We hire out press feeders and packaging machines, and need an AC servo motor with a holding brake for their main axes.
The machines travel between sites, are washed down, and are set up again by whichever crew is there.

1. Supply: 3,000 motors a year.
2. Output: 70 N m continuously at standstill, 230 N m peak and up to 4,500 rpm, from our three-phase 600 V drives at 58.8 A continuous. Halls reach 40 °C and offer neither coolant nor a blower supply.
3. No backlash at the shaft.
4. With the power off, the motor must hold 70 N m. The drive supplies 24 V DC for release.
5. After transport without power it must still know its position over 4,096 turns, with no battery to look after.
6. Mounting: horizontal, flange form B5 to DIN 42948, spigot 180 j6 and 4 mm high, four 14 mm holes on a 215 mm circle for M12 bolts put in from behind.
7. Shaft end: plain, 38 k6 x 80 mm, with an M12 centre thread, for our clamping hubs.
8. Belt pull of 2,500 N at the middle of the shaft end, with 650 N along the shaft. Bearings must last 15,000 hours at an average of 1,000 rpm without regreasing.
9. Machine bay: 220 mm wide, centred on the shaft, 190 mm above the shaft axis, and 570 mm behind the mounting face.
10. Mass: 70 kg at most. Crews lift it by crane.
11. Protection: IP65, with cables plugged in or sockets capped.
12. Our cables end in a keyed 8-pole power plug, which must leave toward the rear, and a 12-pin M23 signal plug. Both stay plugged in at work.
13. A fitter must be able to change the position sensor without disturbing the rotor or its bearings.

**Design reasoning**

**Torque from a narrow bay**

The bay and the torque set the layout. A gearbox with a small motor is the first idea, but at 4,500 rpm on the shaft even a 3:1 gear would need a rotor turning at 13,500 rpm, and gears bring backlash. So I drive the shaft directly, with a permanent-magnet rotor.

A round flange that holds a 215 mm bolt circle would be about 250 mm across, too wide for the bay. A 192 mm square with its bolts on the diagonals fits. The housing behind it is 190 mm across, which leaves room for a 170 mm stator.

With a 100 mm stator bore, the torque sets the length. At a mid-gap radius of 49.5 mm and a stack of 270 mm, 70 N m asks for 70,000 / (2π x 49.5² x 270) = 0.017 N/mm², or 17 kPa of shear. That is reasonable in still air. Half the stack would need 34 kPa, which I don't trust without a blower. The peak of 230 N m asks for 55 kPa.

The rotor has eight poles, each of nine magnets in a row. With 36 slots, cogging repeats every 5°. I turn each row 0.55° from the last, so the nine rows divide those 5° almost evenly and largely cancel it. At 4,500 rpm a 27.7 g magnet pulls outward with 0.0277 x 0.0465 x 471² = 286 N. The 0.4 mm glass bandage then carries about 31 MPa, which is light for glass and epoxy, good for several hundred. It leaves 1.05 mm of air to the stator.

At top speed the field alternates at 300 Hz, so both cores are stacks of 0.5 mm electrical steel, 540 sheets each. That makes over three million sheets a year, clearly work for progressive dies. The rotor sheets are pressed on the shaft and also have a tab in a keyway, so torque doesn't rest on the press fit alone.

**A housing that cools, grips and stays light**

The housing needs one section over 413 mm, with fins outside and a round bore inside. A die casting would need draft: 1° over that length is 7 mm of wall. Cast iron is ruled out by mass. The section is about 8,500 mm², so aluminium weighs 9.5 kg and iron would weigh about 25 kg, which takes the motor past 70 kg. I extrude it in 6063-T6, size the bore and turn a register at each end. Its corners are cut back to ledges 63.5 mm from the centre lines, which leaves 12.5 mm from the axis of each mounting bolt for its head and a spanner.

The hot aluminium grows away from the steel stator. From 20 to 100 °C the difference is 11.5e-6 x 170 x 80 = 0.156 mm. I make the stack 0.26 mm oversize. With the worst sheet and bore, 0.16 mm is left, so it is only just tight at 100 °C. Two keys inside the housing engage notches in the stack in case it slips.

**Belt pull, heat and the brake**

The front bearing's middle is 65.5 mm behind the belt load, and the bearings are 395 mm apart. The front one carries 2,500 x 460.5 / 395 = 2,915 N, or nearly 3,000 N with its share of the rotor. A sealed 6209, good for about 33 kN, gives (33 / 2.99)³ million turns, about 22,000 hours at 1,000 rpm. The 650 N along the shaft and the wave washer's 150 N raise the load at most to 0.56 x 2.99 + 1.85 x 0.8 = 3.15 kN, which leaves about 19,000 hours. The rear 6306 sees only some 400 N from the belt.

At the shoulder behind the 38 mm shaft end, peak torque gives 21 MPa of shear and the belt 19 MPa of bending. Together that is √(19² + 3 x 21²) = 41 MPa. Even tripled for the notches it is 123 MPa, and C45 stands some 250 MPa of endless bending. The seal's track is to be hardened and the seats ground.

The front bearing is fixed and the rear one floats against a wave washer, because the warm housing outgrows the shaft by about 0.3 mm between them. The aluminium also grows away from the front bearing's outer ring. Its 0.03 mm press is gone about 31 °C above assembly temperature, so a keeper plate clamps the ring endwise.

The brake is a bought permanent-magnet type that current releases, so it holds when the supply fails. At the rear, that 0.3 mm of growth would equal its whole working gap. I put it beside the fixed bearing, screwed to the front shield, and set the gap with shims. Its key has 9 mm of straight flank, 4.3 mm high in the shaft: 70 N m at 22.6 mm radius gives about 80 MPa there.

The front shield carries the flange. Its corners are 17 mm thick, too heavy for sound pressure die casting, so it is poured in A356 in a gravity die, then turned and drilled. The rear shield, encoder cover, power box and lids are thin enough for pressure die casting in A380, and 3,000 a year pays for the dies.

**Connections a hire crew can reach**

The power box reaches over the rear winding head, so the phase leads rise straight into it. A flat lid on top would leave a well 66 mm deep to work in. A low flat split would cut through the socket's sealing face. I split the box along a 39° slope, from low at the front to the top at the rear. The socket's seat stays whole, while the earth screw, the contacts and the four foot screws can be reached with straight tools.

The phase contacts are 10 mm apart and their barrels 7 mm across. Sinking the barrels 6 mm into the insert gives a surface path of 3 + 6 + 6 = 15 mm between phases.

The optical encoder counts its 4,096 turns by gears. It sits on a 1:10 taper behind the rear bearing, and a flexible arm lets it follow the shaft's end movement. Four long screws hold its cover and lid. With these off and its own screws out, the encoder can be drawn off, once it has a jacking thread, while the rear shield and its bearing stay in place.

O-rings seal the shields, the encoder cover and the box's foot, and foam seals the box's lid. A membrane vent evens out the pressure, so that a warm motor under a cold hose doesn't draw water past its shaft seal. At 4,500 rpm the seal's lip runs at 10.6 m/s beside a warm shield, so it is fluororubber. It presses in from the front and can be changed with the motor closed.

**Order of assembly**

The wound stator goes into the housing at 150 °C. The rotor is built up with the brake hub and rear bearing, then pressed into the front shield, which already holds its bearing, keeper and brake body. That unit slides into the stator. The rear shield, power box, encoder and covers follow.

**Check against the brief**

- Volume: the processes suit 3,000 a year.
- Torque, speed and current: to be tested, above all 70 N m in a 40 °C hall. The brake adds 24 x 1.29 = 31 W of heat whenever it is released.
- Backlash: met between rotor and shaft; there is no gear, and the rotor is pressed on. The loosest fit leaves 0.014 mm; at a cautious 10 N/mm² and friction of 0.1 it holds π x 50 x 270 x 25 / 1,000 = 1,060 N m. The stator's grip at 100 °C with the loosest fit is to be tested, as its keys have 0.2 mm of play.
- Holding: missed. The brake is rated at just 70 N m, with no reserve. Hot or worn, it could let an axis slip onto someone's hands, so a stronger brake must go in; its room, mass, heat and key are to be worked out.
- Position: met, 4,096 turns without a battery.
- Flange: missed narrowly. The spigot's tolerance band is 0.003 mm wider than j6. Its drawing must ask for +0.014/-0.011 mm. The holes and the spigot's height are met. The bolt in line with the front lifting eye goes in only with that eye unscrewed: an M12 x 45 is 57 mm long with its head, and the eye leaves it 36 mm. Taking an eye out of a hanging motor could drop it, so the front one must move back from 74 to 96 mm behind the mounting face, which leaves 58 mm. The rear one must then go to 352 mm. That puts the middle between them (96 + 352) / 2 = 224 mm back, where my sum of the pieces also puts the centre of mass, so the motor will hang level.
- Shaft end: met; 38.01 ±0.008 mm is k6, and it is plain, 80 mm long and threaded M12.
- Bearings: 19,000 hours by calculation against 15,000; grease life is to be tested, as is the front ring's seat when hot.
- Bay: met with the caps on; the room for the power plug and its cable's bend, 570 - 446 = 124 mm, is to be tested. One lifting eye reaches 100 mm sideways against 110, the power cap 170 mm up against 190, and the cover screws 511.5 mm back against 570.
- Mass: I aim at 58.8 kg, but my sum of the pieces is nearer 63 kg. Both meet the limit of 70 kg, as long as the stronger brake adds no more than 7 kg. Each of the two eyes is rated at 140 kg, but only for a straight pull. Slings to one hook pull across the rings, so the buyer must say whether crews have a spreader beam. If not, the rings must be shimmed into line with each other, and the slings kept within 45° of upright.
- IP65: to be tested. The box's lid has only two screws, and its gasket's ends lie over 40 mm from them; if it leaks, it needs more. The push-on caps have no rating, so caps sealed to IP65 must replace them.
- Cables: the power plug leaves to the rear as asked, but it passes over the upright signal socket with less than 23 mm between them. A straight M23 plug won't fit there, so that need is missed. The encoder and its cover must go on half a turn round, as their screws allow, so that this socket points down; the buyer must say what room lies below. If the buyer's plug is too long there, an angled socket is to be tried.
- Sensor change: to be tested. The rotor and bearings stay as they are, but the taper grips by itself, and a puller could hold only the encoder's body, not its shaft. So the encoder must be bought with an M10 x 1 jacking thread in its shaft, wide enough for the head of its M5 screw to pass. A jacking screw must come in the box. Its nose, 4 mm across and 27 mm long, presses on the bottom of the motor shaft's M5 hole and spares the thread there.

**Open points**

None of these changes is in the model below yet:

- The brake, the lifting eyes, the signal socket, the caps and the encoder's jacking thread hold up its release.
- The spigot's limits only need correcting on the drawing.

design.py (build123d, millimetres) builds the pieces and their assembly, and ends with product, the parts list, where each made piece names the folder of its shop programs. Its other words: bodies: what moves as one, the first standing still; joins: how the copies of a body hold; joints: a tree, each at 0 in the pose drawn; cables: drawn only; order: each copy with the way it comes from, and how far; show: about six seconds of the product at work; stands: false if it is held, hung or bolted down; mounted: what a wall, door or bench holds; in_place: wound, tied or threaded where it sits; yearly: how many are made in a year; spec: the ratings, loads, sizes and flows of such a product; drives: what moves each axis; tools: tool points with their payload; tolerances: datums, sizes and fits that matter, by piece. Part 1 of 2:

FILE: design.py
"""Three-phase permanent-magnet servo motor, 192 mm frame, 70 N m, with holding brake and multiturn encoder.

A station is a distance behind the flange face. Round pieces are built along their own z, with y upward.
"""

import functools
import math

from build123d import *


# ---- Frame
FLANGE = 192
HEIGHT = FLANGE / 2  # of the shaft above the floor
BODY_LENGTH = 511
STOCK, POURED_STOCK = 0.5, 1.2  # left for machining on pressure and on gravity die castings
DRAFT_OUT, DRAFT_DEEP, DRAFT_IN = 1.2, 2, 3
LEAD_IN, CAST_R = 0.5, 0.8
PITCH = {3: 0.5, 4: 0.7, 5: 0.8, 6: 1, 8: 1.25, 10: 1.5, 12: 1.75}
CORE_DRILL = {3: 2.5, 4: 3.3, 5: 4.2, 6: 5, 8: 6.8, 10: 8.5, 12: 10.2}
CLEAR = {3: 3.4, 4: 4.5, 5: 5.5, 6: 6.6, 8: 9}
QUARTERS = (0, 90, 180, 270)
DIAGONALS = (45, 135, 225, 315)
CORD, GLAND_DEPTH, GLAND_WIDTH = 2, 1.6, 2.65  # O-rings and their grooves
GASKET, GASKET_GAP = 1.5, 1  # the lid's foam gasket, free and squeezed

# ---- Front shield: flange B5 to DIN 42948, A250 spigot and bolt circle
FLANGE_T, FLANGE_CORNER, FLANGE_EDGE_R = 17, 18, 4
SPIGOT_D, SPIGOT_H = 180, 4
BOLT_CIRCLE, BOLT_HOLE = 215, 14
BOLT_PAD_D, BOLT_PAD_H = 22, 3
JACK_CIRCLE, JACK_THREAD, JACK_DEPTH = 165, 10, 12
POCKET_FLOOR = 4
WEB_BACK = 9
RECESS_D, NOTCH_D, NOTCH_W = 116, 123, 20
NOTCH_ANGLES = (90, 210, 330)
ARC_INNER_D, ARC_OUTER_D = 134, 171
THIN_RIB, RIB_SWELL_D = 4.5, 10
WIDE_RIB_INNER, WIDE_RIB_OUTER = 6, 27
CORNER_POCKET_SIDE, CORNER_POCKET_TOP, CORNER_POCKET_R, CORNER_POCKET_FLOOR = 66, 89.6, 91, 9
SMALL_HOLE_D, SMALL_HOLE_DEPTH = 4.5, 10  # blind, so that no water gets in
MARK_HOLE_R, MARK_HOLE_ANGLE, MARK_HOLE_D, MARK_HOLE_DEPTH = 70.5, -19, 4, 1.5
TIE_NEAR, TIE_FAR, TIE_THREAD, TIE_DEPTH = 58, 79, 8, 19  # shield screws, from the two centre lines
REGISTER_D, REGISTER_L, REGISTER_BORE, REGISTER_PLAY = 172, 12, 163, 0.08
REGISTER_GLAND = 6  # from the seat to the O-ring groove
HUB_D, HUB_END = 97, 37
INNER_RIB, INNER_RIB_END, BOSS_D = 4, 25, 12
JACK_BOSS_D = 16
SEAL_D, SEAL_OD, SEAL_W, SEAL_STOP_D = 45, 62, 8, 59.4  # DIN 3760
SEAL_SEAT_END = POCKET_FLOOR + SEAL_W + 0.3
SEAL_PRESS, LIP_PRESS = 0.2, 0.6  # the rubber's oversize in its seat, and its undersize on the shaft
CLIP_ROOM_D, CLIP_ROOM_FROM = 76, 13.5

# ---- Bearings: bore, outside, width, ball
FRONT_BEARING, FRONT_BEARING_AT = (45, 85, 19, 12), 16  # 6209
FRONT_SEAT_D = FRONT_BEARING[1] - 0.03  # N6, as aluminium grows away from the ring
REAR_BEARING, REAR_BEARING_AT = (30, 72, 19, 12), 411  # 6306
KEEPER_D, KEEPER_T, KEEPER_BORE, KEEPER_NOSE_D, KEEPER_NOSE = 116, 6, 76, 84.9, 2.2
KEEPER_AT = FRONT_BEARING_AT + FRONT_BEARING[2] + KEEPER_NOSE  # 0.2 clear of the hub, so that its screws clamp the bearing
KEEPER_CIRCLE, KEEPER_THREAD, KEEPER_DEPTH, KEEPER_SINK_D = 101, 5, 13, 11.2  # thread and countersink
WAVE_OD, WAVE_ID, WAVE_T, WAVE_H, WAVE_FREE = 71.5, 62, 0.8, 3, 5.3

# ---- Housing
HOUSING, HOUSING_L = 190, 413
HOUSING_END = FLANGE_T + HOUSING_L
LEDGE, LEDGE_R, FIN_R = 63.5, 10, 1
TOP_GROOVES = ((35.5, 40.5, 88.5), (46, 52, 84), (55, 60.5, 85))  # from, to, floor
SIDE_GROOVES = ((35.5, 40.5, 88.5), (46, 52, 88.5), (55, 60.5, 88.5))  # floors
STATOR_D = 170
RIB_KEY_W, RIB_KEY_H, RIB_KEY_ANGLES = 6.8, 2.5, (210, 330)  # keep the stator from turning
EYE_Y, EYE_STATIONS, EYE_THREAD, EYE_DEPTH = 82, (74, 318), 8, 14.5
EYE_TURNS, EYE_SHANK = (-10, 90), 13
EYE_PLACES = ((-EYE_Y, EYE_STATIONS[0]), (EYE_Y, EYE_STATIONS[1]))
WINDOW_L, WINDOW_W, WINDOW_R, WINDOW_SHIFT = 26, 34, 6.5, 16  # for the leads, behind the box's middle

# ---- Stator and rotor
SHEET, SHEETS, STACK_AT = 0.5, 540, 112
STACK = SHEET * SHEETS
LAYERS = [STACK_AT + k * SHEET for k in range(SHEETS)]
STATOR_BORE, STATOR_SHRINK = 100, 0.26  # the shrink fit stays tight when the housing is at 100 C
SLOTS, SLOT_MOUTH, TOOTH_W = 36, 2.6, 4.8
SLOT_LIP_R, SLOT_NECK_R, SLOT_END_R = 51, 52, 74
BACK_NOTCH_W, BACK_NOTCH_H = 7, 3.5
FRONT_HEAD_L, REAR_HEAD_L, HEAD_LEG, HEAD_BORE, HEAD_D = 27, 35, 4, 103, 160
SENSOR_AT, SENSOR_Y, SENSOR_Z, SENSOR_D, SENSOR_L = 402, 5, 80.6, 3, 8
POLES, ROWS, SKEW = 8, 9, 0.55
ROTOR_CORE_D, MAGNET_T, MAGNET_ARC, GLUE, BANDAGE_T = 89, 4, 38, 0.05, 0.4
MAGNET_L = STACK / ROWS
ROTOR_D = ROTOR_CORE_D + 2 * (GLUE + MAGNET_T)
LIGHT_HOLE_D, LIGHT_HOLE_CIRCLE = 11, 67
PLATE_D, PLATE_T, PLATE_EDGE = 96, 6, 0.6  # balance plates, not magnetic
TAB_W, TAB_H, TAB_WAY_W, TAB_WAY_DEPTH = 7.9, 2.5, 8, 3  # the rotor sheets' tab and its keyway

# ---- Shaft: end 38 k6 x 80 to DIN 748, centre hole DR M12 to DIN 332
END_D, END_L, END_CHAMFER = 38, 80, 1.2
CENTRE_THREAD, CENTRE_DEPTH, CENTRE_MOUTH = 12, 28, 18
SEAT_PRESS = 0.01  # the middle of k6, on the shaft end and the bearings' journals
SEAL_NOSE_D, SEAL_NOSE_L = 42, 3
TRACK_D = SEAL_D - 0.1  # the bearing passes over the seal's track without scoring it
HUB_SEAT_D, COLLAR_D, COLLAR_AT = 52, 62, 88.5
CORE_SEAT_D, CORE_PRESS = 50, 0.06
NECK_D, NECK_AT, JOURNAL_END = 40, 391, 435
TAPER_D, TAPER_AT, TAPER_L, TAPER = 14, 444, 16, 0.1  # 1:10 for the encoder
SHAFT_END = TAPER_AT + TAPER_L
STUB_THREAD, STUB_DEPTH, STUB_MOUTH = 5, 14, 7
SHOULDER_R, RELIEF = 0.6, 0.2
KEY_W, KEY_H, KEY_L, KEYWAY_DEPTH, KEY_AT = 16, 10, 25, 6, 73  # DIN 6885 A
# Circlips to DIN 471: groove, groove width, thickness, lug, ring width
FRONT_CLIP, HUB_CLIP, REAR_CLIP = (42.5, 1.85, 1.75, 6.7, 4.7), (49, 2.15, 2, 7, 5.2), (28.6, 1.6, 1.5, 5, 3.5)

# ---- Brake
BRAKE_D, BRAKE_L, BRAKE_BORE, BRAKE_GAP = 130, 35, 74, 0.3
BRAKE_FLANGE_D, BRAKE_FLANGE_T = 162, 8
BRAKE_CIRCLE, BRAKE_THREAD, BRAKE_DEPTH = 150, 6, 14
COIL_ID, COIL_OD, COIL_L, COIL_FLOOR = 92, 118, 20, 14
ARMATURE_T, LEAF_T, BRAKE_HUB_D, BRAKE_HUB_L, HUB_FLANGE_D = 7.7, 0.8, 70, 30, 100
RIVET_CIRCLE, RIVET_ANGLES, RIVET_D, RIVET_HEAD = 88, (30, 150, 270), 5, 8
SHIM_D, SHIM_T = 65, 0.5  # DIN 988; shims go from one side of the hub to the other to set the gap
BRAKE_HUB_AT = COLLAR_AT - SHIM_T - BRAKE_HUB_L
HUB_CLIP_AT = BRAKE_HUB_AT - SHIM_T - HUB_CLIP[2]
ARMATURE_AT = HUB_END + BRAKE_L + BRAKE_GAP  # released, as while the motor runs; without current it lies on the body

# ---- Rear shield, from its seat on the housing
REAR_D, REAR_T, EAR_R, EAR_BLEND, BLANK_EAR_R, BLANK_EAR_T = 190, 9, 7.3, 4, 5.5, 6.5
REAR_WEB, REAR_HUB_D, REAR_HUB_L, REAR_RIB_L, REAR_HOLE = 4, 82, 20, 8, 34
REAR_FLOOR = REAR_BEARING_AT + REAR_BEARING[2] + WAVE_H - HOUSING_END
VENT_AT, VENT_D, VENT_H = (-64, 25), 19, 10
VENT_THREAD, VENT_L, VENT_BOSS_D = 12, 9, 17
PILOT_D, PILOT_L, PILOT_BORE, PILOT_PLAY, PILOT_GLAND = 99, 7, 90, 0.06, 2  # for the cover and its lid
COVER_LAND_D = 160
ARM_SPAN, ARM_BOSS_D, ARM_BOSS_H, ARM_DEPTH = 76, 8, 6, 9

# ---- Encoder cover
COVER_AT = HOUSING_END + REAR_T
COVER_D, COVER_DRAFT, LID_T, LID_EAR_T, CROWN_D, CROWN_WALL = 107.6, 0.6, 6, 2.5, 105.4, 2.5
COVER_L = BODY_LENGTH - LID_T - COVER_AT
COVER_CIRCLE, COVER_ANGLE, COVER_RIB_R, COVER_THREAD, COVER_DEPTH = 113.5, 50, 5, 4, 10
SIGNAL_AT, PAD_L, PAD_TOP = 458, 34, 67
PAD_W = 27
PAD_CORE_W, PAD_CORE_H, PAD_CORE_Y, PAD_CORE_L = 21, 10, 58.8, 5  # a pocket that keeps the pad thin
SIGNAL_FLANGE, SIGNAL_FLANGE_T, SIGNAL_PITCH, SIGNAL_HOLE, SIGNAL_DEPTH = 25.4, 2.7, 19.8, 18, 6.5  # M23 socket
SIGNAL_D, SIGNAL_H, SIGNAL_TAIL = 22, 21, 17.5
SIGNAL_CAP, SIGNAL_CAP_DEPTH = (24, 24.5, 25.7, 14.5, 2.5), 13  # mouth, end, rim, length, rim thickness
BEAD_AT, BEAD_W, BEAD_H = 8.5, 3, 0.4  # inside the caps, from their mouths

# ---- Encoder
ENCODER_AT, ENCODER_D, ENCODER_L = COVER_AT + ARM_BOSS_H, 58, 30
ARM_T, ENCODER_SHAFT_D, ENCODER_SEAT = 0.5, 22, 468
ARM_RING_W, ARM_SPOKE_W = 4, 10
DISC_D, DISC_AT = 48, 12
POST_CIRCLE, POST_ANGLES, POST_H, POST_DEPTH = 49, (0, 140, 220), 5, 9
BOARD_D, BOARD_T, BOARD_BORE, BOARD_HOLE = 58, 1.6, 10, 3.2
BOARD_AT = ENCODER_AT + ARM_T + ENCODER_L + POST_H
PLUG_Y, PLUG_DEPTH, PLUG_NOSE, PLUG_H, PLUG_PITCH = 23.5, 5, 4, 4.3, 1.25  # JST GH

# ---- Power box, from the middle of its foot
BOX_AT, BOX, BOX_H, BOX_DRAFT = 362, 70, 71, 0.6
BOX_WALL, BOX_FLOOR, BOX_ROOM_DRAFT = 4.2, 4.5, 1.3
BOX_ROOM = BOX - 2 * BOX_WALL
FOOT_RING, FOOT_RING_R = 64.4, 6  # the middle of the O-ring's groove
WINDOW_DRAFT, BUSH_WALL, BUSH_LIP, BUSH_DEPTH = 5, 1.2, 1.5, 9.6  # lines the window for the leads
BROW_WALL, BROW_ROOF, BROW_CORE_Y, BROW_CORE_Z, BROW_CORE_L = 2.6, 5.5, 20, 52, 10  # pockets that keep the brow's corners thin
SPLIT_ANGLE, SPLIT_Z, SPLIT_END = 39, 38.6, 47.5
BROW_END, BROW_FOOT, BROW_CHIN = 46, 29.5, 43.5
BOX_SCREW_PITCH, BOX_THREAD, BOX_DEPTH = 48, 4, 8.5
LID_SCREW_S, LID_SCREW_Y, LID_SCREW_DEPTH = 2.5, 31.3, 8
HOOD_W, HOOD_FRONT, HOOD_BREAK, HOOD_TOP = 55, -33.5, ((-33.5, 56.5), (-19, 68)), 69.5
HOOD_WALL, LID_FLANGE_T, LID_STOP_D = 2.5, 2.5, 5.4
LID_BOSS_L, LID_BOSS_W, LID_BOSS_X = 15.5, 9, 3.8  # wide enough for the gasket to pass inside the screw
EARTH_S, EARTH_N, EARTH_THREAD, EARTH_DEPTH, EARTH_SPOT_D = -26, -9, 5, 9.5, 20  # on the slope
LUG_T, LUG_NECK, LUG_L, LUG_BARREL = 1.2, 8, 18, 7.5
LOCK_BORE, LOCK_D, LOCK_T = 5.1, 9.2, 1.2  # DIN 127, pressed flat
SOCKET_Z, SOCKET_D, SOCKET_SEAT, SOCKET_END = 42.5, 53, 38.5, 84
SOCKET_THREAD, SOCKET_PITCH, SOCKET_BORE_L, SOCKET_BACK = 36, 1.5, 9, 31
POWER_CAP = (56, 58.5, 65, 23, 4)  # mouth, end, rim, length, rim thickness
POWER_CAP_AT = 63.5
PHASE_PINS, EARTH_PIN = ((-10, -2), (0, -2), (10, -2)), (0, 9)
BRAKE_PINS, SENSOR_PINS = ((-8, 8.5), (8, 8.5)), ((-5, -11), (5, -11))
INSERT_D, INSERT_TAIL_D, INSERT_FACE = 47, 30.5, 22
POWER_PIN, SMALL_PIN = (7, 5), (3, 2)  # crimp barrel and pin
LEAD_D, LEAD_BEND, LEAD_AT = 5.4, 17, 386.5
PIN_SINK = 6  # each crimp barrel ends so far inside the insert at both ends, for creepage at 630 V
PIN_BACK, LEAD_ENTRY = SOCKET_BACK + PIN_SINK, SOCKET_BACK - 1

# ---- Labels
LABEL_L, LABEL_W, LABEL_R, LABEL_T = 73, 31, 2, 0.2
LABEL_AT, SMALL_LABEL_AT, LABEL_DROP = 66, 121.5, 5

SPLIT = Plane((0, 0, SPLIT_Z), x_dir=(math.cos(math.radians(SPLIT_ANGLE)), 0, math.sin(math.radians(SPLIT_ANGLE))), z_dir=(-math.sin(math.radians(SPLIT_ANGLE)), 0, math.cos(math.radians(SPLIT_ANGLE))))
ON_BASE = (Align.CENTER, Align.CENTER, Align.MIN)


def tan(degrees):
    return math.tan(math.radians(degrees))


def polar(radius, degrees):
    return radius * math.cos(math.radians(degrees)), radius * math.sin(math.radians(degrees))


def ring_of(diameter, angles):
    return [polar(diameter / 2, a) for a in angles]


def square_of(pitch):
    return [(u * pitch / 2, v * pitch / 2) for u, v in ((1, 1), (-1, 1), (-1, -1), (1, -1))]


REAR_TIES = [(u * TIE_FAR, v * TIE_NEAR) for u, v in square_of(2)]
BLANK_TIES = [(u * TIE_NEAR, v * TIE_FAR) for u, v in square_of(2)]
FRONT_TIES = REAR_TIES + BLANK_TIES
COVER_SCREWS = ring_of(COVER_CIRCLE, (COVER_ANGLE, 180 - COVER_ANGLE, 180 + COVER_ANGLE, -COVER_ANGLE))
ARM_HOLES = ring_of(ARM_SPAN, (0, 180))
LID_SCREWS = [(LID_SCREW_S, side * LID_SCREW_Y) for side in (-1, 1)]


def outline(corners, plane=Plane.XZ):
    """A closed sketch through corners (a, b), or (a, b, radius) where the corner is rounded."""
    with BuildSketch() as sketch:
        with BuildLine():
            Polyline(*[c[:2] for c in corners], close=True)
        make_face()
        for radius in sorted({c[2] for c in corners if len(c) > 2}):
            spots = [Vector(c[:2]) for c in corners if c[2:] == (radius,)]
            fillet([v for v in sketch.vertices() if any((Vector(v) - s).length < 1e-5 for s in spots)], radius)
    face = sketch.face()
    return plane * (face if face.normal_at().Z > 0 else -face)


def band(bore, outside, start, end):
    """Section of a plain ring."""
    return outline([(bore / 2, start), (outside / 2, start), (outside / 2, end), (bore / 2, end)])


def rounded_rectangle(length, width, radius, x=0):
    return outline([(x + u * length / 2, v * width / 2, radius) for u, v in square_of(2)], Plane.XY)


def drill_depth(size, depth):
    return depth + 2.5 * PITCH[size]


def drilled(d, depth):
    """A blind hole with its drill point, down from z = 0."""
    with BuildPart() as hole:
        revolve(outline([(0, 0), (d / 2, 0), (d / 2, -depth), (0, -depth - d / 2 / tan(59))]), Axis.Z)
    return hole.part


@functools.cache
def tapped(size, depth):
    """A blind tapped hole, down from z = 0."""
    with BuildPart() as hole:
        add(drilled(CORE_DRILL[size], drill_depth(size, depth)))
        Cylinder(size / 2, depth, align=(Align.CENTER, Align.CENTER, Align.MAX))
    return hole.part


def boss(d, base, top, angle=DRAFT_DEEP):
    """A drafted round boss or core pin, d across at its top."""
    with BuildPart() as cone:
        revolve(outline([(0, base), (d / 2 + abs(top - base) * tan(angle), base), (d / 2, top), (0, top)]), Axis.Z)
    return cone.part


def rib(start, end, width, base, top):
    """A drafted rib along x, width thick at its top."""
    foot = width / 2 + abs(top - base) * tan(DRAFT_DEEP)
    with BuildPart() as blade:
        extrude(outline([(-foot, base), (foot, base), (width / 2, top), (-width / 2, top)], Plane.YZ.offset(start)), amount=end - start)
    return blade.part


def spigot_cut(d, length, gland, seat, way, reach):
    """Section of what turning takes from a spigot with an O-ring groove, and from the seat round it out to reach."""
    r, root = d / 2, d / 2 - GLAND_DEPTH
    corners = [(reach, 0), (r, 0), (r, gland), (root, gland), (root, gland + GLAND_WIDTH), (r, gland + GLAND_WIDTH), (r, length - 2 * LEAD_IN), (r - LEAD_IN, length), (r - LEAD_IN, length + 1), (reach, length + 1)]
    return outline([(a, seat + way * b) for a, b in corners])


# ---------------------------------------------------------------- Housing


def housing_corners():
    """The extrusion's outside, anticlockwise, as (x, y, radius)."""
    half = HOUSING / 2

    def half_face(grooves):
        run = []
        for start, end, floor in grooves:
            root = (end - start) / 2 - 0.3
            run += [(half, start, FIN_R), (floor, start, root), (floor, end, root), (half, end, FIN_R)]
        return run + [(half, LEDGE, FIN_R)]

    quarter = half_face(SIDE_GROOVES) + [(LEDGE, LEDGE, LEDGE_R)] + [(y, x, r) for x, y, r in reversed(half_face(TOP_GROOVES))]
    upper = quarter + [(-x, y, r) for x, y, r in reversed(quarter)]
    return upper + [(-x, -y, r) for x, y, r in upper]


def housing_bore(d, key_w, key_h):
    with BuildSketch() as bore:
        Circle(d / 2)
        with Locations([Rot(0, 0, a) * Pos(STATOR_D / 2, 0) for a in RIB_KEY_ANGLES]):
            Rectangle(2 * key_h, key_w, mode=Mode.SUBTRACT)
    return bore.sketch


def facing_up(x, y, z):
    return Location((x, y, z), (-90, 0, 0))


def make_housing():
    register = [(0, 0), (REGISTER_D / 2 + LEAD_IN, 0), (REGISTER_D / 2, 3 * LEAD_IN), (REGISTER_D / 2, REGISTER_L + 1), (0, REGISTER_L + 1)]
    with BuildPart() as housing:
        extrude(outline(housing_corners(), Plane.XY), amount=HOUSING_L)
        extrude(housing_bore(STATOR_D, RIB_KEY_W, RIB_KEY_H), amount=HOUSING_L, mode=Mode.SUBTRACT)
        revolve(outline(register), Axis.Z, mode=Mode.SUBTRACT)
        revolve(outline([(r, HOUSING_L - z) for r, z in register]), Axis.Z, mode=Mode.SUBTRACT)
        with BuildSketch(Plane.XZ.offset(-HOUSING / 2)):
            with Locations((0, BOX_AT + WINDOW_SHIFT - FLANGE_T)):
                RectangleRounded(WINDOW_W, WINDOW_L, WINDOW_R)
        extrude(amount=HOUSING / 8, mode=Mode.SUBTRACT)
        with Locations([Location((x, y, 0), (180, 0, 0)) for x, y in FRONT_TIES] + [Pos(x, y, HOUSING_L) for x, y in REAR_TIES]):
            add(tapped(TIE_THREAD, TIE_DEPTH), mode=Mode.SUBTRACT)
        with Locations([facing_up(x, HOUSING / 2, BOX_AT - FLANGE_T + z) for x, z in square_of(BOX_SCREW_PITCH)]):
            add(tapped(BOX_THREAD, BOX_DEPTH), mode=Mode.SUBTRACT)
        with Locations([facing_up(x, LEDGE, station - FLANGE_T) for x, station in EYE_PLACES]):
            add(tapped(EYE_THREAD, EYE_DEPTH), mode=Mode.SUBTRACT)
    return housing.part


# ---------------------------------------------------------------- Front shield


def flange_corners():
    long, short = FLANGE / 2, FLANGE / 2 - FLANGE_CORNER
    quarter = [(long, short), (short, long)]
    return [(p.X, p.Y, FLANGE_EDGE_R) for a in QUARTERS for p in (Vector(c).rotate(Axis.Z, a) for c in quarter)]


def arc_pocket():
    """One of the eight pockets in the spigot, between a thin rib and a wide one."""
    inner, outer = ARC_INNER_D / 2, ARC_OUTER_D / 2
    near = polar(inner, 45 - math.degrees(math.asin(WIDE_RIB_INNER / 2 / inner)))
    far = polar(outer, 45 - math.degrees(math.asin(WIDE_RIB_OUTER / 2 / outer)))
    with BuildSketch() as pocket:
        with BuildLine():
            rim = RadiusArc((math.sqrt(outer**2 - THIN_RIB**2 / 4), THIN_RIB / 2), far, -outer)
            ring = RadiusArc(near, (math.sqrt(inner**2 - THIN_RIB**2 / 4), THIN_RIB / 2), inner)
            Line(far, near)
            Line(ring @ 1, rim @ 0)
        make_face()
        with Locations((BRAKE_CIRCLE / 2, 0)):
            Circle(RIB_SWELL_D / 2, mode=Mode.SUBTRACT)
        fillet(pocket.vertices(), 1.6)
    return pocket.face()


def corner_pocket():
    """One of the eight pockets in which a shield screw's head lies."""
    with BuildSketch() as pocket:
        with Locations((CORNER_POCKET_SIDE, CORNER_POCKET_TOP)):
            Rectangle(CORNER_POCKET_SIDE, FLANGE / 4, align=(Align.MAX, Align.MAX))
        Circle(CORNER_POCKET_R, mode=Mode.SUBTRACT)
        fillet(pocket.vertices().sort_by(Axis.Y)[0], 7.5)
        fillet([v for v in pocket.vertices() if v.Y > CORNER_POCKET_TOP - 0.01], 2.3)
    return pocket.face()


def seal_recess():
    with BuildSketch() as recess:
        Circle(RECESS_D / 2)
        with Locations([Rot(0, 0, a) * Pos(RECESS_D / 2, 0) for a in NOTCH_ANGLES]):
            Rectangle(NOTCH_W, NOTCH_W)
        Circle(NOTCH_D / 2, mode=Mode.INTERSECT)
        fillet(recess.vertices(), 1.5)
    return recess.face()


def sunk(face, start, end, angle=DRAFT_IN, floor=0):
    """A drafted pocket or pad that narrows from start to end, where its edge has the radius floor."""
    way = Plane((0, 0, start), z_dir=(0, 0, 1 if end > start else -1))
    with BuildPart() as body:
        extrude(Pos(0, 0, start) * face, amount=abs(end - start), dir=way.z_dir)
        draft([f for f in body.faces() if abs(f.normal_at().Z) < 0.5], way, angle)
        if floor:
            fillet(body.edges().group_by(Axis.Z)[-1 if end > start else 0], floor)
    return body.part


def eightfold(part):
    """Eight copies, mirrored about both centre lines and both diagonals."""
    return [half.rotate(Axis.Z, a) for half in (part, part.mirror(Plane.XZ)) for a in QUARTERS]


@functools.cache
def front_shield_casting():
    """Poured in a gravity die: the flange's corners are too thick for pressure die casting."""
    stock = POURED_STOCK
    back, front, hub_end = FLANGE_T + stock, -SPIGOT_H - stock, HUB_END + stock
    ring_end = FLANGE_T + REGISTER_L
    seat, spigot = FRONT_BEARING[1] / 2 - stock, SPIGOT_D / 2 + 0.9
    with BuildPart() as shield:
        add(sunk(outline(flange_corners(), Plane.XY), back, -stock, DRAFT_OUT))
        revolve(outline([(0, front), (spigot - 0.15, front), (spigot, -stock), (spigot - 5, 0), (REGISTER_D / 2 + stock + 0.4, back), (REGISTER_D / 2 + stock, ring_end), (0, ring_end)]), Axis.Z)
        revolve(outline([(0, WEB_BACK), (REGISTER_BORE / 2 - 0.9, WEB_BACK, 2), (REGISTER_BORE / 2, ring_end), (0, ring_end)]), Axis.Z, mode=Mode.SUBTRACT)
        revolve(outline([(0, WEB_BACK - 1), (HUB_D / 2 + 4, WEB_BACK - 1), (HUB_D / 2 + 4, WEB_BACK), (HUB_D / 2 + 1, WEB_BACK, 2), (HUB_D / 2, hub_end), (0, hub_end)]), Axis.Z)
        with PolarLocations(0, 8):
            add(rib(HUB_D / 2 - 2, REGISTER_BORE / 2 + 1, INNER_RIB, WEB_BACK - 1, INNER_RIB_END))
        with Locations(ring_of(KEEPER_CIRCLE, QUARTERS)):
            add(boss(BOSS_D, WEB_BACK - 1, hub_end))
        with BuildSketch(mode=Mode.PRIVATE) as brake_boss:
            with Locations((BRAKE_CIRCLE / 2 + 1, 0)):
                SlotOverall(BOSS_D + 4, BOSS_D + 2)
        with PolarLocations(0, 4):
            add(sunk(brake_boss.face(), WEB_BACK - 1, hub_end, DRAFT_DEEP))
        with Locations(ring_of(JACK_CIRCLE - 2, DIAGONALS)):
            add(boss(JACK_BOSS_D, WEB_BACK - 1, back - 1))
        with Locations(ring_of(BOLT_CIRCLE, DIAGONALS)):
            add(boss(BOLT_PAD_D + 2 * stock, back - 1, FLANGE_T + BOLT_PAD_H + stock, DRAFT_IN))
            add(boss(BOLT_HOLE - 3.6, FLANGE_T + BOLT_PAD_H + stock, -stock), mode=Mode.SUBTRACT)
        add(sunk(seal_recess(), front, POCKET_FLOOR, floor=CAST_R), mode=Mode.SUBTRACT)
        add(eightfold(sunk(arc_pocket(), front, POCKET_FLOOR, floor=CAST_R)), mode=Mode.SUBTRACT)
        add(eightfold(sunk(corner_pocket(), -stock, CORNER_POCKET_FLOOR, DRAFT_DEEP)), mode=Mode.SUBTRACT)
        lip = SEAL_STOP_D / 2 - stock
        revolve(outline([(0, POCKET_FLOOR), (SEAL_OD / 2 - stock, POCKET_FLOOR), (SEAL_OD / 2 - stock - 0.4, SEAL_SEAT_END - stock), (lip, SEAL_SEAT_END - stock), (lip - 0.1, CLIP_ROOM_FROM), (CLIP_ROOM_D / 2 - 0.2, CLIP_ROOM_FROM),
                         (CLIP_ROOM_D / 2, FRONT_BEARING_AT + stock), (seat - 0.8, FRONT_BEARING_AT + stock), (seat, hub_end), (0, hub_end)]), Axis.Z, mode=Mode.SUBTRACT)
    return shield.part


def make_front_shield():
    seat, seal, reach = FRONT_SEAT_D / 2, SEAL_OD / 2, FLANGE
    pad_land = BOLT_CIRCLE / 2 - BOLT_PAD_D / 2 - 2
    with BuildPart() as shield:
        add(front_shield_casting())
        revolve(outline([(0, -SPIGOT_H), (SPIGOT_D / 2 - LEAD_IN, -SPIGOT_H), (SPIGOT_D / 2, LEAD_IN - SPIGOT_H), (SPIGOT_D / 2, 0), (reach, 0), (reach, -2 * SPIGOT_H), (0, -2 * SPIGOT_H)]), Axis.Z, mode=Mode.SUBTRACT)
        revolve(outline([(0, POCKET_FLOOR), (seal + LEAD_IN, POCKET_FLOOR), (seal, POCKET_FLOOR + 1.2), (seal, SEAL_SEAT_END), (SEAL_STOP_D / 2, SEAL_SEAT_END), (SEAL_STOP_D / 2, FRONT_BEARING_AT), (seat, FRONT_BEARING_AT),
                         (seat, HUB_END - LEAD_IN), (seat + LEAD_IN, HUB_END), (reach, HUB_END), (reach, HUB_END + 2), (0, HUB_END + 2)]), Axis.Z, mode=Mode.SUBTRACT)
        revolve(spigot_cut(REGISTER_D - REGISTER_PLAY, REGISTER_L, REGISTER_GLAND, FLANGE_T, 1, pad_land), Axis.Z, mode=Mode.SUBTRACT)
        with BuildSketch(Plane.XY.offset(FLANGE_T)):
            Circle(reach)
            Circle(pad_land - 1, mode=Mode.SUBTRACT)
            with Locations(ring_of(BOLT_CIRCLE, DIAGONALS)):
                Circle(BOLT_PAD_D / 2, mode=Mode.SUBTRACT)
        extrude(amount=2 * BOLT_PAD_H, mode=Mode.SUBTRACT)
        with Locations([(x, y, FLANGE_T + BOLT_PAD_H) for x, y in ring_of(BOLT_CIRCLE, DIAGONALS)]):
            Cylinder(BOLT_PAD_D / 2 + 1, 2, align=ON_BASE, mode=Mode.SUBTRACT)
            Hole(BOLT_HOLE / 2, 2 * FLANGE_T)
        with Locations([(x, y, FLANGE_T) for x, y in FRONT_TIES]):
            Hole(CLEAR[TIE_THREAD] / 2, FLANGE_T - CORNER_POCKET_FLOOR + 1)
        with Locations([(x, y, HUB_END) for x, y in ring_of(KEEPER_CIRCLE, QUARTERS)]):
            add(tapped(KEEPER_THREAD, KEEPER_DEPTH), mode=Mode.SUBTRACT)
        with Locations([(x, y, HUB_END) for x, y in ring_of(BRAKE_CIRCLE, QUARTERS)]):
            add(tapped(BRAKE_THREAD, BRAKE_DEPTH), mode=Mode.SUBTRACT)
        with Locations([Location((x, y, -SPIGOT_H), (180, 0, 0)) for x, y in ring_of(JACK_CIRCLE, DIAGONALS)]):
            add(tapped(JACK_THREAD, JACK_DEPTH), mode=Mode.SUBTRACT)
        with Locations([Location((x, y, POCKET_FLOOR), (180, 0, 0)) for x, y in ring_of(KEEPER_CIRCLE, QUARTERS)]):
            add(drilled(SMALL_HOLE_D, SMALL_HOLE_DEPTH), mode=Mode.SUBTRACT)
        with Locations(Location((*polar(MARK_HOLE_R, MARK_HOLE_ANGLE), POCKET_FLOOR), (180, 0, 0))):
            add(drilled(MARK_HOLE_D, MARK_HOLE_DEPTH), mode=Mode.SUBTRACT)
    return shield.part


def make_keeper_plate():
    nose = KEEPER_NOSE_D / 2
    with BuildPart() as keeper:
        revolve(outline([(KEEPER_BORE / 2, -KEEPER_NOSE), (nose - LEAD_IN, -KEEPER_NOSE), (nose, LEAD_IN - KEEPER_NOSE), (nose, 0), (KEEPER_D / 2, 0), (KEEPER_D / 2, KEEPER_T - LEAD_IN), (KEEPER_D / 2 - LEAD_IN, KEEPER_T), (KEEPER_BORE / 2, KEEPER_T)]), Axis.Z)
        with Locations([(x, y, KEEPER_T) for x, y in ring_of(KEEPER_CIRCLE, QUARTERS)]):
            CounterSinkHole(CLEAR[KEEPER_THREAD] / 2, KEEPER_SINK_D / 2, KEEPER_T, 90)
    return keeper.part


# ---------------------------------------------------------------- Rear shield, encoder cover and lid


def rear_outline():
    with BuildSketch() as plate:
        Circle(REAR_D / 2)
        with Locations(REAR_TIES):
            Circle(EAR_R)
        fillet([v for v in plate.vertices() if abs(Vector(v).length - REAR_D / 2) < 0.01 and abs(v.Y) > 1], EAR_BLEND)
    return plate.face()


@functools.cache
def rear_shield_casting():
    inside, well, hub_end = REAR_T - REAR_WEB, REAR_FLOOR + REAR_WEB, -REAR_HUB_L
    seat, pilot_end = REAR_BEARING[1] / 2 - STOCK, REAR_T + PILOT_L
    with BuildPart() as shield:
        add(sunk(rear_outline(), -STOCK, REAR_T, DRAFT_OUT + 0.4))
        add(boss(COVER_LAND_D, REAR_T, REAR_T + STOCK, 45))
        for x, y in BLANK_TIES:
            with Locations((x - math.copysign(BLANK_EAR_R / 2, x), y - math.copysign(BLANK_EAR_R, y))):
                add(sunk(rounded_rectangle(3 * BLANK_EAR_R, 4 * BLANK_EAR_R, BLANK_EAR_R), -STOCK, BLANK_EAR_T, DRAFT_DEEP))
        revolve(outline([(0, -REGISTER_L), (REGISTER_D / 2 + 0.4, -REGISTER_L), (REGISTER_D / 2 + 0.8, -STOCK), (0, -STOCK)]), Axis.Z)
        revolve(band(0, REAR_HUB_D + 4, hub_end, -REGISTER_L), Axis.Z)
        revolve(outline([(REAR_HUB_D / 2, hub_end), (REGISTER_BORE / 2 + 0.4, hub_end), (REGISTER_BORE / 2 - 0.8, inside, 2), (REAR_HUB_D / 2 + 1, inside, 2)]), Axis.Z, mode=Mode.SUBTRACT)
        with Locations([Rot(0, 0, a) for a in QUARTERS + DIAGONALS]):
            add(rib(REAR_HUB_D / 2 - 2, REGISTER_BORE / 2 + 1, INNER_RIB - 1, inside + 1, -REAR_RIB_L + 1))
        with Locations(COVER_SCREWS):
            add(boss(BOSS_D - 3, inside + 1, -REAR_RIB_L))
        revolve(outline([(0, REAR_T), (PILOT_D / 2 + 0.7, REAR_T), (PILOT_D / 2 + 0.4, pilot_end), (0, pilot_end)]), Axis.Z)
        revolve(outline([(0, well), (PILOT_BORE / 2 - 0.5, well, 1.5), (PILOT_BORE / 2, pilot_end), (0, pilot_end)]), Axis.Z, mode=Mode.SUBTRACT)
        with Locations(ARM_HOLES):
            add(boss(ARM_BOSS_D, well, REAR_T + ARM_BOSS_H + STOCK, DRAFT_IN))
        with Locations(VENT_AT):
            add(boss(VENT_BOSS_D, inside + 1, REAR_T - VENT_L - 1, DRAFT_IN))
            add(boss(VENT_THREAD - 3, REAR_T - VENT_L - 1, REAR_T + 2 * STOCK, DRAFT_IN), mode=Mode.SUBTRACT)
        revolve(outline([(0, hub_end), (seat + 0.25, hub_end), (seat - 0.5, REAR_FLOOR - STOCK), (REAR_HOLE / 2 + 0.5, REAR_FLOOR - STOCK), (REAR_HOLE / 2, REAR_T + STOCK), (0, REAR_T + STOCK)]), Axis.Z, mode=Mode.SUBTRACT)
    return shield.part


def make_rear_shield():
    seat = REAR_BEARING[1] / 2
    with BuildPart() as shield:
        add(rear_shield_casting())
        revolve(spigot_cut(REGISTER_D - REGISTER_PLAY, REGISTER_L, REGISTER_GLAND, 0, -1, FLANGE), Axis.Z, mode=Mode.SUBTRACT)
        revolve(outline([(0, -REAR_HUB_L), (seat + LEAD_IN, -REAR_HUB_L), (seat, LEAD_IN - REAR_HUB_L), (seat, REAR_FLOOR), (0, REAR_FLOOR)]), Axis.Z, mode=Mode.SUBTRACT)
        revolve(spigot_cut(PILOT_D - PILOT_PLAY, PILOT_L, PILOT_GLAND, REAR_T, 1, FLANGE), Axis.Z, mode=Mode.SUBTRACT)
        with Locations([(x, y, REAR_T) for x, y in COVER_SCREWS]):
            add(tapped(COVER_THREAD, COVER_DEPTH), mode=Mode.SUBTRACT)
        with Locations([(x, y, REAR_T) for x, y in REAR_TIES]):
            Hole(CLEAR[TIE_THREAD] / 2, REAR_T + 1)
        with Locations([(x, y, REAR_T + ARM_BOSS_H) for x, y in ARM_HOLES]):
            Cylinder(ARM_BOSS_D / 2 + 1, 1, align=ON_BASE, mode=Mode.SUBTRACT)
            add(tapped(3, ARM_DEPTH), mode=Mode.SUBTRACT)
        with Locations((*VENT_AT, REAR_T)):
            Hole(VENT_THREAD / 2, VENT_L + 1)
    return shield.part


def cover_outline(d, rib_r):
    with BuildSketch() as tube:
        Circle(d / 2)
        with Locations(COVER_SCREWS):
            Circle(rib_r)
        fillet([v for v in tube.vertices() if abs(Vector(v).length - d / 2) < 0.01 and abs(v.Y) > 1], 1.5)
    return tube.face()


@functools.cache
def encoder_cover_casting():
    end, bore = COVER_L + STOCK, PILOT_D / 2 - 0.4
    pad = outline([(-PAD_W / 2, PILOT_D / 2 - 5), (PAD_W / 2, PILOT_D / 2 - 5), (PAD_W / 2, PAD_TOP + 0.8, 1.5), (-PAD_W / 2, PAD_TOP + 0.8, 1.5)], Plane.XY)
    with BuildPart() as cover:
        add(sunk(cover_outline(COVER_D, COVER_RIB_R), -STOCK, end, COVER_DRAFT))
        add(sunk(pad, -STOCK, PAD_L, COVER_DRAFT + 0.3))
        with Locations((0, PAD_CORE_Y)):
            add(sunk(rounded_rectangle(PAD_CORE_W, PAD_CORE_H, 1.5), -STOCK, PAD_CORE_L, floor=CAST_R), mode=Mode.SUBTRACT)
        revolve(outline([(0, -STOCK), (bore, -STOCK), (bore - 1, COVER_L / 2), (bore, end), (0, end)]), Axis.Z, mode=Mode.SUBTRACT)
        with Locations(facing_up(0, 0, SIGNAL_AT - COVER_AT)):
            add(boss(SIGNAL_HOLE - 1.8, PAD_TOP + 1, PILOT_D / 2 - 4, DRAFT_OUT + 0.5), mode=Mode.SUBTRACT)
    return cover.part


def make_encoder_cover():
    mouth = [(0, PILOT_L + 1), (PILOT_D / 2, PILOT_L + 1), (PILOT_D / 2, 2 * LEAD_IN), (PILOT_D / 2 + LEAD_IN, 0), (FLANGE, 0), (FLANGE, -1), (0, -1)]
    with BuildPart() as cover:
        add(encoder_cover_casting())
        revolve(outline(mouth), Axis.Z, mode=Mode.SUBTRACT)
        revolve(outline([(r, COVER_L - z) for r, z in mouth]), Axis.Z, mode=Mode.SUBTRACT)
        with Locations([(x, y, COVER_L) for x, y in COVER_SCREWS]):
            Hole(CLEAR[COVER_THREAD] / 2, COVER_L)
        with Locations(facing_up(0, PAD_TOP, SIGNAL_AT - COVER_AT)):
            Box(2 * PAD_W, 2 * PAD_L, 2, align=ON_BASE, mode=Mode.SUBTRACT)
            Hole(SIGNAL_HOLE / 2, PAD_TOP / 3)
            with Locations(square_of(SIGNAL_PITCH)):
                add(tapped(3, SIGNAL_DEPTH), mode=Mode.SUBTRACT)
    return cover.part


@functools.cache
def encoder_lid_casting():
    shrunk = COVER_L * tan(COVER_DRAFT)
    with BuildPart() as lid:
        add(sunk(cover_outline(COVER_D - 2 * shrunk, COVER_RIB_R - shrunk), -STOCK, LID_EAR_T, DRAFT_IN))
        revolve(outline([(0, LID_EAR_T), (CROWN_D / 2, LID_EAR_T), (CROWN_D / 2 - 0.2, LID_T, 2), (0, LID_T)]), Axis.Z)
        revolve(outline([(0, -PILOT_L), (PILOT_D / 2 + 0.4, -PILOT_L), (PILOT_D / 2 + 0.7, -STOCK), (0, -STOCK)]), Axis.Z)
        revolve(outline([(0, -PILOT_L), (PILOT_BORE / 2, -PILOT_L), (PILOT_BORE / 2 - 0.6, LID_T - CROWN_WALL, 1.5), (0, LID_T - CROWN_WALL)]), Axis.Z, mode=Mode.SUBTRACT)
    return lid.part


def make_encoder_lid():
    with BuildPart() as lid:
        add(encoder_lid_casting())
        revolve(spigot_cut(PILOT_D - PILOT_PLAY, PILOT_L, PILOT_GLAND, 0, -1, FLANGE), Axis.Z, mode=Mode.SUBTRACT)
        with Locations([(x, y, LID_EAR_T) for x, y in COVER_SCREWS]):
            Hole(CLEAR[COVER_THREAD] / 2, LID_EAR_T)
    return lid.part


# ---------------------------------------------------------------- Power box


def above_split(lift, end=BOX):
    """All that lies more than lift above the slope, as far up the slope as end."""
    with BuildPart() as room:
        extrude(outline([(-BOX, -BOX), (end, -BOX), (end, BOX), (-BOX, BOX)], SPLIT.offset(lift)), amount=BOX)
    return room.part


def along_socket(x=0):
    return Location((x, 0, SOCKET_Z), (0, 90, 0))


def brow_pocket(side):
    """Seen along the socket, whose x points down."""
    top, low, outer = SOCKET_Z - BOX_H + BROW_ROOF, SOCKET_Z - BROW_CORE_Z, side - BROW_WALL
    with BuildSketch() as pocket:
        add(outline([(top, BROW_CORE_Y), (low, BROW_CORE_Y), (low, outer), (top, outer)], Plane.XY))
        Circle(SOCKET_D / 2 + BROW_WALL, mode=Mode.SUBTRACT)
        fillet(pocket.vertices(), 1.2)
    return pocket.face()


def box_room():
    return sunk(rounded_rectangle(BOX_ROOM + 2, BOX_ROOM, 2.6, 0.7), BOX_H, BOX_FLOOR, BOX_ROOM_DRAFT, CAST_R)


@functools.cache
def power_box_casting():
    half, lean = BOX / 2, BOX_H * tan(BOX_DRAFT)
    foot, crown = half + lean / 2, half - lean / 2
    chin = (BROW_END - half) * tan(DRAFT_DEEP)
    earth = SPLIT.from_local_coords((EARTH_S, 0, EARTH_N))

    def side(z):
        return foot - (z + STOCK) / (BOX_H + STOCK) * lean

    def brow(x, low, less):
        return outline([(-side(low) + less, low), (side(low) - less, low), (crown - less, BOX_H - less), (-crown + less, BOX_H - less)], Plane.YZ.offset(x))

    with BuildPart() as box:
        loft([outline([(-w, -w, 2), (half, -w), (half, w), (-w, w, 2)], Plane.XY.offset(z)) for w, z in ((foot, -STOCK), (crown, BOX_H))], ruled=True)
        add(box_room(), mode=Mode.SUBTRACT)
        with Locations([(LID_BOSS_X, way * (half - LID_BOSS_W / 2)) for way in (-1, 1)]):
            add(sunk(rounded_rectangle(LID_BOSS_L, LID_BOSS_W, 2.5), BOX_FLOOR - 1, BOX_H - 22, BOX_DRAFT))
        with Locations((earth.X + 3, 0)):
            add(sunk(rounded_rectangle(18, 9.6, 4), BOX_FLOOR - 1, earth.Z + 3.6, DRAFT_DEEP))
        with Locations(SPLIT.location * Pos(EARTH_S, 0, EARTH_N + STOCK)):
            Box(20, 20, 10, align=ON_BASE, mode=Mode.SUBTRACT)
        step, toe = half - 1, -BOX
        slope = lambda x: SPLIT_Z + x * tan(SPLIT_ANGLE) + STOCK / math.cos(math.radians(SPLIT_ANGLE))
        extrude(outline([(toe, slope(toe)), (step - 0.3, slope(step - 0.3)), (step, BOX_H), (step, 2 * BOX_H), (toe, 2 * BOX_H)]), amount=BOX, both=True, mode=Mode.SUBTRACT)
        loft([brow(half, BROW_FOOT, 0), brow(BROW_END, BROW_CHIN, chin)], ruled=True)
        with Locations(along_socket()):
            add(boss(SOCKET_D - 0.2, half - 1, SOCKET_SEAT + STOCK, DRAFT_DEEP))
            add(boss(SOCKET_D - 0.6, BROW_END, SOCKET_SEAT + STOCK, DRAFT_DEEP), mode=Mode.SUBTRACT)
            add(boss(SOCKET_THREAD - 3.5, SOCKET_SEAT + STOCK, BOX_ROOM / 2 - 1, DRAFT_DEEP), mode=Mode.SUBTRACT)
        pocket = along_socket(BROW_END) * sunk(brow_pocket(crown - chin), 0, -BROW_CORE_L, DRAFT_DEEP)
        add([pocket, pocket.mirror(Plane.XZ)], mode=Mode.SUBTRACT)
        add(sunk(rounded_rectangle(WINDOW_L, WINDOW_W, WINDOW_R, WINDOW_SHIFT), -STOCK, BOX_FLOOR, WINDOW_DRAFT), mode=Mode.SUBTRACT)
    return box.part


def make_power_box():
    with BuildPart() as box:
        add(power_box_casting())
        Box(2 * BOX, 2 * BOX, 2, align=(Align.CENTER, Align.CENTER, Align.MAX), mode=Mode.SUBTRACT)
        with BuildSketch():
            RectangleRounded(FOOT_RING + GLAND_WIDTH, FOOT_RING + GLAND_WIDTH, FOOT_RING_R + GLAND_WIDTH / 2)
            RectangleRounded(FOOT_RING - GLAND_WIDTH, FOOT_RING - GLAND_WIDTH, FOOT_RING_R - GLAND_WIDTH / 2, mode=Mode.SUBTRACT)
        extrude(amount=GLAND_DEPTH, mode=Mode.SUBTRACT)
        add(above_split(0, SPLIT_END), mode=Mode.SUBTRACT)
        with Locations([(x, y, BOX_FLOOR) for x, y in square_of(BOX_SCREW_PITCH)]):
            Hole(CLEAR[BOX_THREAD] / 2, BOX_FLOOR)
        with Locations([SPLIT.location * Pos(s, y) for s, y in LID_SCREWS]):
            add(tapped(3, LID_SCREW_DEPTH), mode=Mode.SUBTRACT)
        with Locations(SPLIT.location * Pos(EARTH_S, 0, EARTH_N)):
            Cylinder(EARTH_SPOT_D / 2, 2, align=ON_BASE, mode=Mode.SUBTRACT)
            add(tapped(EARTH_THREAD, EARTH_DEPTH), mode=Mode.SUBTRACT)
        with Locations(along_socket(SOCKET_SEAT)):
            Cylinder(SOCKET_D / 2 + 0.3, BROW_END - SOCKET_SEAT + 1, align=ON_BASE, mode=Mode.SUBTRACT)
            CounterSinkHole(SOCKET_THREAD / 2, SOCKET_THREAD / 2 + LEAD_IN, SOCKET_BORE_L, 90)
    return box.part


def on_slope(x, z):
    """A point of the box's side view, along and above the lid's underside."""
    p = SPLIT.offset(GASKET_GAP).to_local_coords(Vector(x, 0, z))
    return p.X, p.Z

def hood(wall):
    """The lid's roof, or with a wall the room under it; z is square to the slope."""
    (x0, z0), (x1, z1) = HOOD_BREAK
    with BuildPart() as roof:
        with BuildSketch(Plane.XZ):
            add(outline([on_slope(HOOD_FRONT, -5), (*on_slope(x0, z0), 3.5), (*on_slope(x1, z1), 3.5), on_slope(BOX, HOOD_TOP + 1)], Plane.XY))
            if wall:
                offset(amount=-wall)
        extrude(amount=HOOD_W, both=True)
        w, high = HOOD_W / 2 - wall, BOX / 2 + 5
        end = SPLIT_END - 1 - 3 * wall
        extrude(outline([(end, 0), (BOX, 0), (BOX, high), (end - high * tan(DRAFT_IN), high)]), amount=BOX, both=True, mode=Mode.SUBTRACT)
        extrude(outline([(-w, 0), (w, 0), (w - high * tan(DRAFT_OUT), high), (-w + high * tan(DRAFT_OUT), high)], Plane.YZ), amount=BOX, both=True, mode=Mode.INTERSECT)
        fillet([e for e in roof.edges() if abs(e.center().Y) > w - 2 and e.center().Z > 3 and e.center().X < end - 2], 1)
    return roof.part


@functools.cache
def box_lid_casting():
    toe = (-BOX / 2 + GASKET_GAP * math.sin(math.radians(SPLIT_ANGLE))) / math.cos(math.radians(SPLIT_ANGLE))
    end, w = SPLIT_END - 0.3, BOX / 2 - 0.2
    slant = LID_FLANGE_T * tan(DRAFT_IN)
    with BuildPart() as lid:
        loft([outline([(a, -y, 1.5), (b, -y, 1.5), (b, y, 1.5), (a, y, 1.5)], Plane.XY.offset(z)) for a, b, y, z in ((toe, end, w, 0), (toe + LID_FLANGE_T * tan(SPLIT_ANGLE), end - slant, w - slant, LID_FLANGE_T))], ruled=True)
        add(hood(0))
        add(hood(HOOD_WALL), mode=Mode.SUBTRACT)
        with Locations(LID_SCREWS):
            add(boss(LID_STOP_D, 0.1, -GASKET_GAP, DRAFT_IN))
    return lid.part


def make_box_lid():
    with BuildPart() as lid:
        add(box_lid_casting())
        with Locations([(s, y, LID_FLANGE_T) for s, y in LID_SCREWS]):
            Hole(CLEAR[3] / 2, 2 * LID_FLANGE_T)
    return lid.part


def window_section(inset, z):
    return Pos(0, 0, z) * rounded_rectangle(WINDOW_L - 2 * inset, WINDOW_W - 2 * inset, WINDOW_R - inset)


def bush_bore():
    with BuildPart() as bore:
        loft([window_section(BUSH_WALL + 0.5, -BUSH_DEPTH), window_section(BUSH_WALL + 0.3, BOX_FLOOR + BUSH_WALL)], ruled=True)
    return bore.part


def make_lead_bush():
    """Keeps the leads off the window's edges. Its lip lies on the box's floor, and its waist catches under it."""
    waist, neck = (height * tan(WINDOW_DRAFT) for height in (STOCK, STOCK + BOX_FLOOR))
    with BuildPart() as bush:
        loft([window_section(neck, -BUSH_DEPTH), window_section(waist, 0), window_section(neck, BOX_FLOOR)], ruled=True)
        extrude(window_section(neck - BUSH_LIP, BOX_FLOOR), amount=BUSH_WALL)
        add(bush_bore(), mode=Mode.SUBTRACT)
    return bush.part


def lid_gasket_outline():
    with BuildSketch() as flat:
        with Locations((1.3, 0)):
            RectangleRounded(2 * SPLIT_END - 4.4, BOX - 1, 2)
        with Locations((-0.5, 0)):
            RectangleRounded(2 * SPLIT_END - 19, HOOD_W - 2 * HOOD_WALL, 3, mode=Mode.SUBTRACT)
        with Locations([(s, y + math.copysign(2, y)) for s, y in LID_SCREWS]):
            SlotCenterToCenter(4, LID_STOP_D + 0.2, rotation=90, mode=Mode.SUBTRACT)
    return flat.face()


def make_lid_gasket():
    with BuildPart() as gasket:
        extrude(lid_gasket_outline(), amount=GASKET, dir=(0, 0, 1))
    return gasket.part


def make_label(length):
    with BuildPart() as label:
        extrude(rounded_rectangle(length, LABEL_W, LABEL_R), amount=LABEL_T)
    return label.part


def make_rating_label():
    return make_label(LABEL_L)


def make_service_label():
    return make_label(LABEL_W)


# ---------------------------------------------------------------- Stator


def slot_corners(inset=0.0):
    """Half of a stator slot about +x, from its neck to its floor; inset: the room that the liner leaves."""
    side = lambda r: r * tan(180 / SLOTS) - (TOOTH_W / 2 + inset) / math.cos(math.pi / SLOTS)
    return [(SLOT_NECK_R + inset, side(SLOT_NECK_R + inset)), (SLOT_END_R - 1.5 - inset / 2, side(SLOT_END_R - 1.5 - inset / 2)), (SLOT_END_R - inset, side(SLOT_END_R) - 1.6)]


def slot_outline():
    half = [(STATOR_BORE / 2 - 1, SLOT_MOUTH / 2), (SLOT_LIP_R, SLOT_MOUTH / 2), *slot_corners()]
    return [(x, -y) for x, y in half] + half[::-1]


def make_stator_lamination():
    with BuildPart() as sheet:
        with BuildSketch():
            Circle((STATOR_D + STATOR_SHRINK) / 2)
            Circle(STATOR_BORE / 2, mode=Mode.SUBTRACT)
            with PolarLocations(0, SLOTS, 180 / SLOTS):
                Polygon(*slot_outline(), align=None, mode=Mode.SUBTRACT)
            with Locations([Rot(0, 0, a) * Pos(STATOR_D / 2, 0) for a in NOTCH_ANGLES]):
                RectangleRounded(2 * BACK_NOTCH_H, BACK_NOTCH_W, 0.5, mode=Mode.SUBTRACT)
        extrude(amount=SHEET)
    return sheet.part


def make_winding():
    """Coil sides in their liners, closed by wedges, and the two laced heads."""
    half = slot_corners(0.03)
    head = lambda length: [(HEAD_BORE / 2 - 0.5, HEAD_LEG, 0.8), (HEAD_D / 2, HEAD_LEG, 3), (HEAD_D / 2, length, 9), (HEAD_BORE / 2 + 3, length, 9)]
    with BuildPart() as winding:
        with BuildSketch(Plane.XY.offset(-HEAD_LEG - 3)):
            with PolarLocations(0, SLOTS, 180 / SLOTS):
                Polygon(*[(x, -y) for x, y in half], *half[::-1], align=None)
        extrude(amount=STACK + 2 * (HEAD_LEG + 3))
        revolve(outline([(r, -z, f) for r, z, f in head(FRONT_HEAD_L)]), Axis.Z)
        revolve(outline([(r, STACK + z, f) for r, z, f in head(REAR_HEAD_L)]), Axis.Z)
        with Locations((SENSOR_Y, SENSOR_Z, SENSOR_AT - STACK_AT)):
            Cylinder(SENSOR_D / 2 + 0.02, SENSOR_L + 0.4, mode=Mode.SUBTRACT)
    return winding.part


def make_thermistor():
    with BuildPart() as bead:
        Cylinder(SENSOR_D / 2, SENSOR_L)
        fillet(bead.edges().filter_by(GeomType.CIRCLE), 0.5)
    return bead.part


# ---------------------------------------------------------------- Rotor


def shaft_corners(grooves=True):
    """The shaft's side, from its front end to its rear end, as (radius, station)."""
    front, rear = FRONT_BEARING, REAR_BEARING
    core = (CORE_SEAT_D + CORE_PRESS) / 2
    end, front_seat, rear_seat = ((d + SEAT_PRESS) / 2 for d in (END_D, front[0], rear[0]))
    hub, track_end, relief_at = HUB_SEAT_D / 2, FRONT_BEARING_AT - FRONT_CLIP[1], COLLAR_AT - HUB_CLIP[1]
    relief = [(hub, relief_at), (hub - RELIEF, relief_at), (hub - RELIEF, COLLAR_AT)]  # lets the shim lie flat on the collar

    def floor(clip, start):
        return [(clip[0] / 2, start), (clip[0] / 2, start + clip[1])] if grooves else []

    def groove(r, clip, start):
        return [(r, start), *floor(clip, start), (r, start + clip[1])] if grooves else []

    return [
        (end - END_CHAMFER, -END_L), (end, END_CHAMFER - END_L), (end, 0, SHOULDER_R), (SEAL_NOSE_D / 2, 0), (TRACK_D / 2, SEAL_NOSE_L),
        (TRACK_D / 2, track_end), *floor(FRONT_CLIP, track_end), (front_seat, FRONT_BEARING_AT),
        (front_seat, FRONT_BEARING_AT + front[2], SHOULDER_R), (hub - LEAD_IN, FRONT_BEARING_AT + front[2]), (hub, FRONT_BEARING_AT + front[2] + LEAD_IN),
        *groove(hub, HUB_CLIP, HUB_CLIP_AT),
        *(relief if grooves else [(hub, COLLAR_AT, SHOULDER_R)]), (COLLAR_D / 2 - LEAD_IN, COLLAR_AT), (COLLAR_D / 2, COLLAR_AT + LEAD_IN),
        (COLLAR_D / 2, STACK_AT - PLATE_T - LEAD_IN), (COLLAR_D / 2 - LEAD_IN, STACK_AT - PLATE_T), (core, STACK_AT - PLATE_T, SHOULDER_R),
        (core, NECK_AT - 2), (core - LEAD_IN, NECK_AT), (NECK_D / 2, NECK_AT, SHOULDER_R), (NECK_D / 2, REAR_BEARING_AT - LEAD_IN), (NECK_D / 2 - LEAD_IN, REAR_BEARING_AT), (rear_seat, REAR_BEARING_AT, SHOULDER_R),
        *groove(rear_seat, REAR_CLIP, REAR_BEARING_AT + rear[2]),
        (rear_seat, JOURNAL_END - 1), (rear_seat - LEAD_IN, JOURNAL_END), (TAPER_D / 2, JOURNAL_END, SHOULDER_R), (TAPER_D / 2, TAPER_AT), (TAPER_D / 2 - TAPER_L * TAPER / 2, SHAFT_END),
    ]


def make_shaft():
    with BuildPart() as shaft:
        revolve(outline([(0, -END_L), *shaft_corners(), (0, SHAFT_END)]), Axis.Z)
        for place, thread, depth, mouth in ((Location((0, 0, -END_L), (180, 0, 0)), CENTRE_THREAD, CENTRE_DEPTH, CENTRE_MOUTH), (Pos(0, 0, SHAFT_END), STUB_THREAD, STUB_DEPTH, STUB_MOUTH)):
            with Locations(place):
                add(tapped(thread, depth), mode=Mode.SUBTRACT)
                CounterSinkHole(1, mouth / 2, depth, 60)
        with BuildSketch(Plane.XZ.offset(KEYWAY_DEPTH - HUB_SEAT_D / 2)):
            with Locations((0, KEY_AT)):
                SlotOverall(KEY_L + 0.2, KEY_W, rotation=90)
        extrude(amount=-KEY_H, mode=Mode.SUBTRACT)
        with BuildSketch(Plane.XZ.offset(TAB_WAY_DEPTH - CORE_SEAT_D / 2)):
            with Locations((0, (STACK_AT + NECK_AT) / 2)):
                SlotCenterToCenter(NECK_AT - STACK_AT, TAB_WAY_W, rotation=90)
        extrude(amount=-2 * TAB_WAY_DEPTH, mode=Mode.SUBTRACT)
    return shaft.part


def rotor_bore():
    with BuildSketch() as bore:
        Circle(CORE_SEAT_D / 2)
        with Locations((0, CORE_SEAT_D / 2)):
            RectangleRounded(TAB_W, 2 * TAB_H, 0.5, mode=Mode.SUBTRACT)
    return bore.sketch
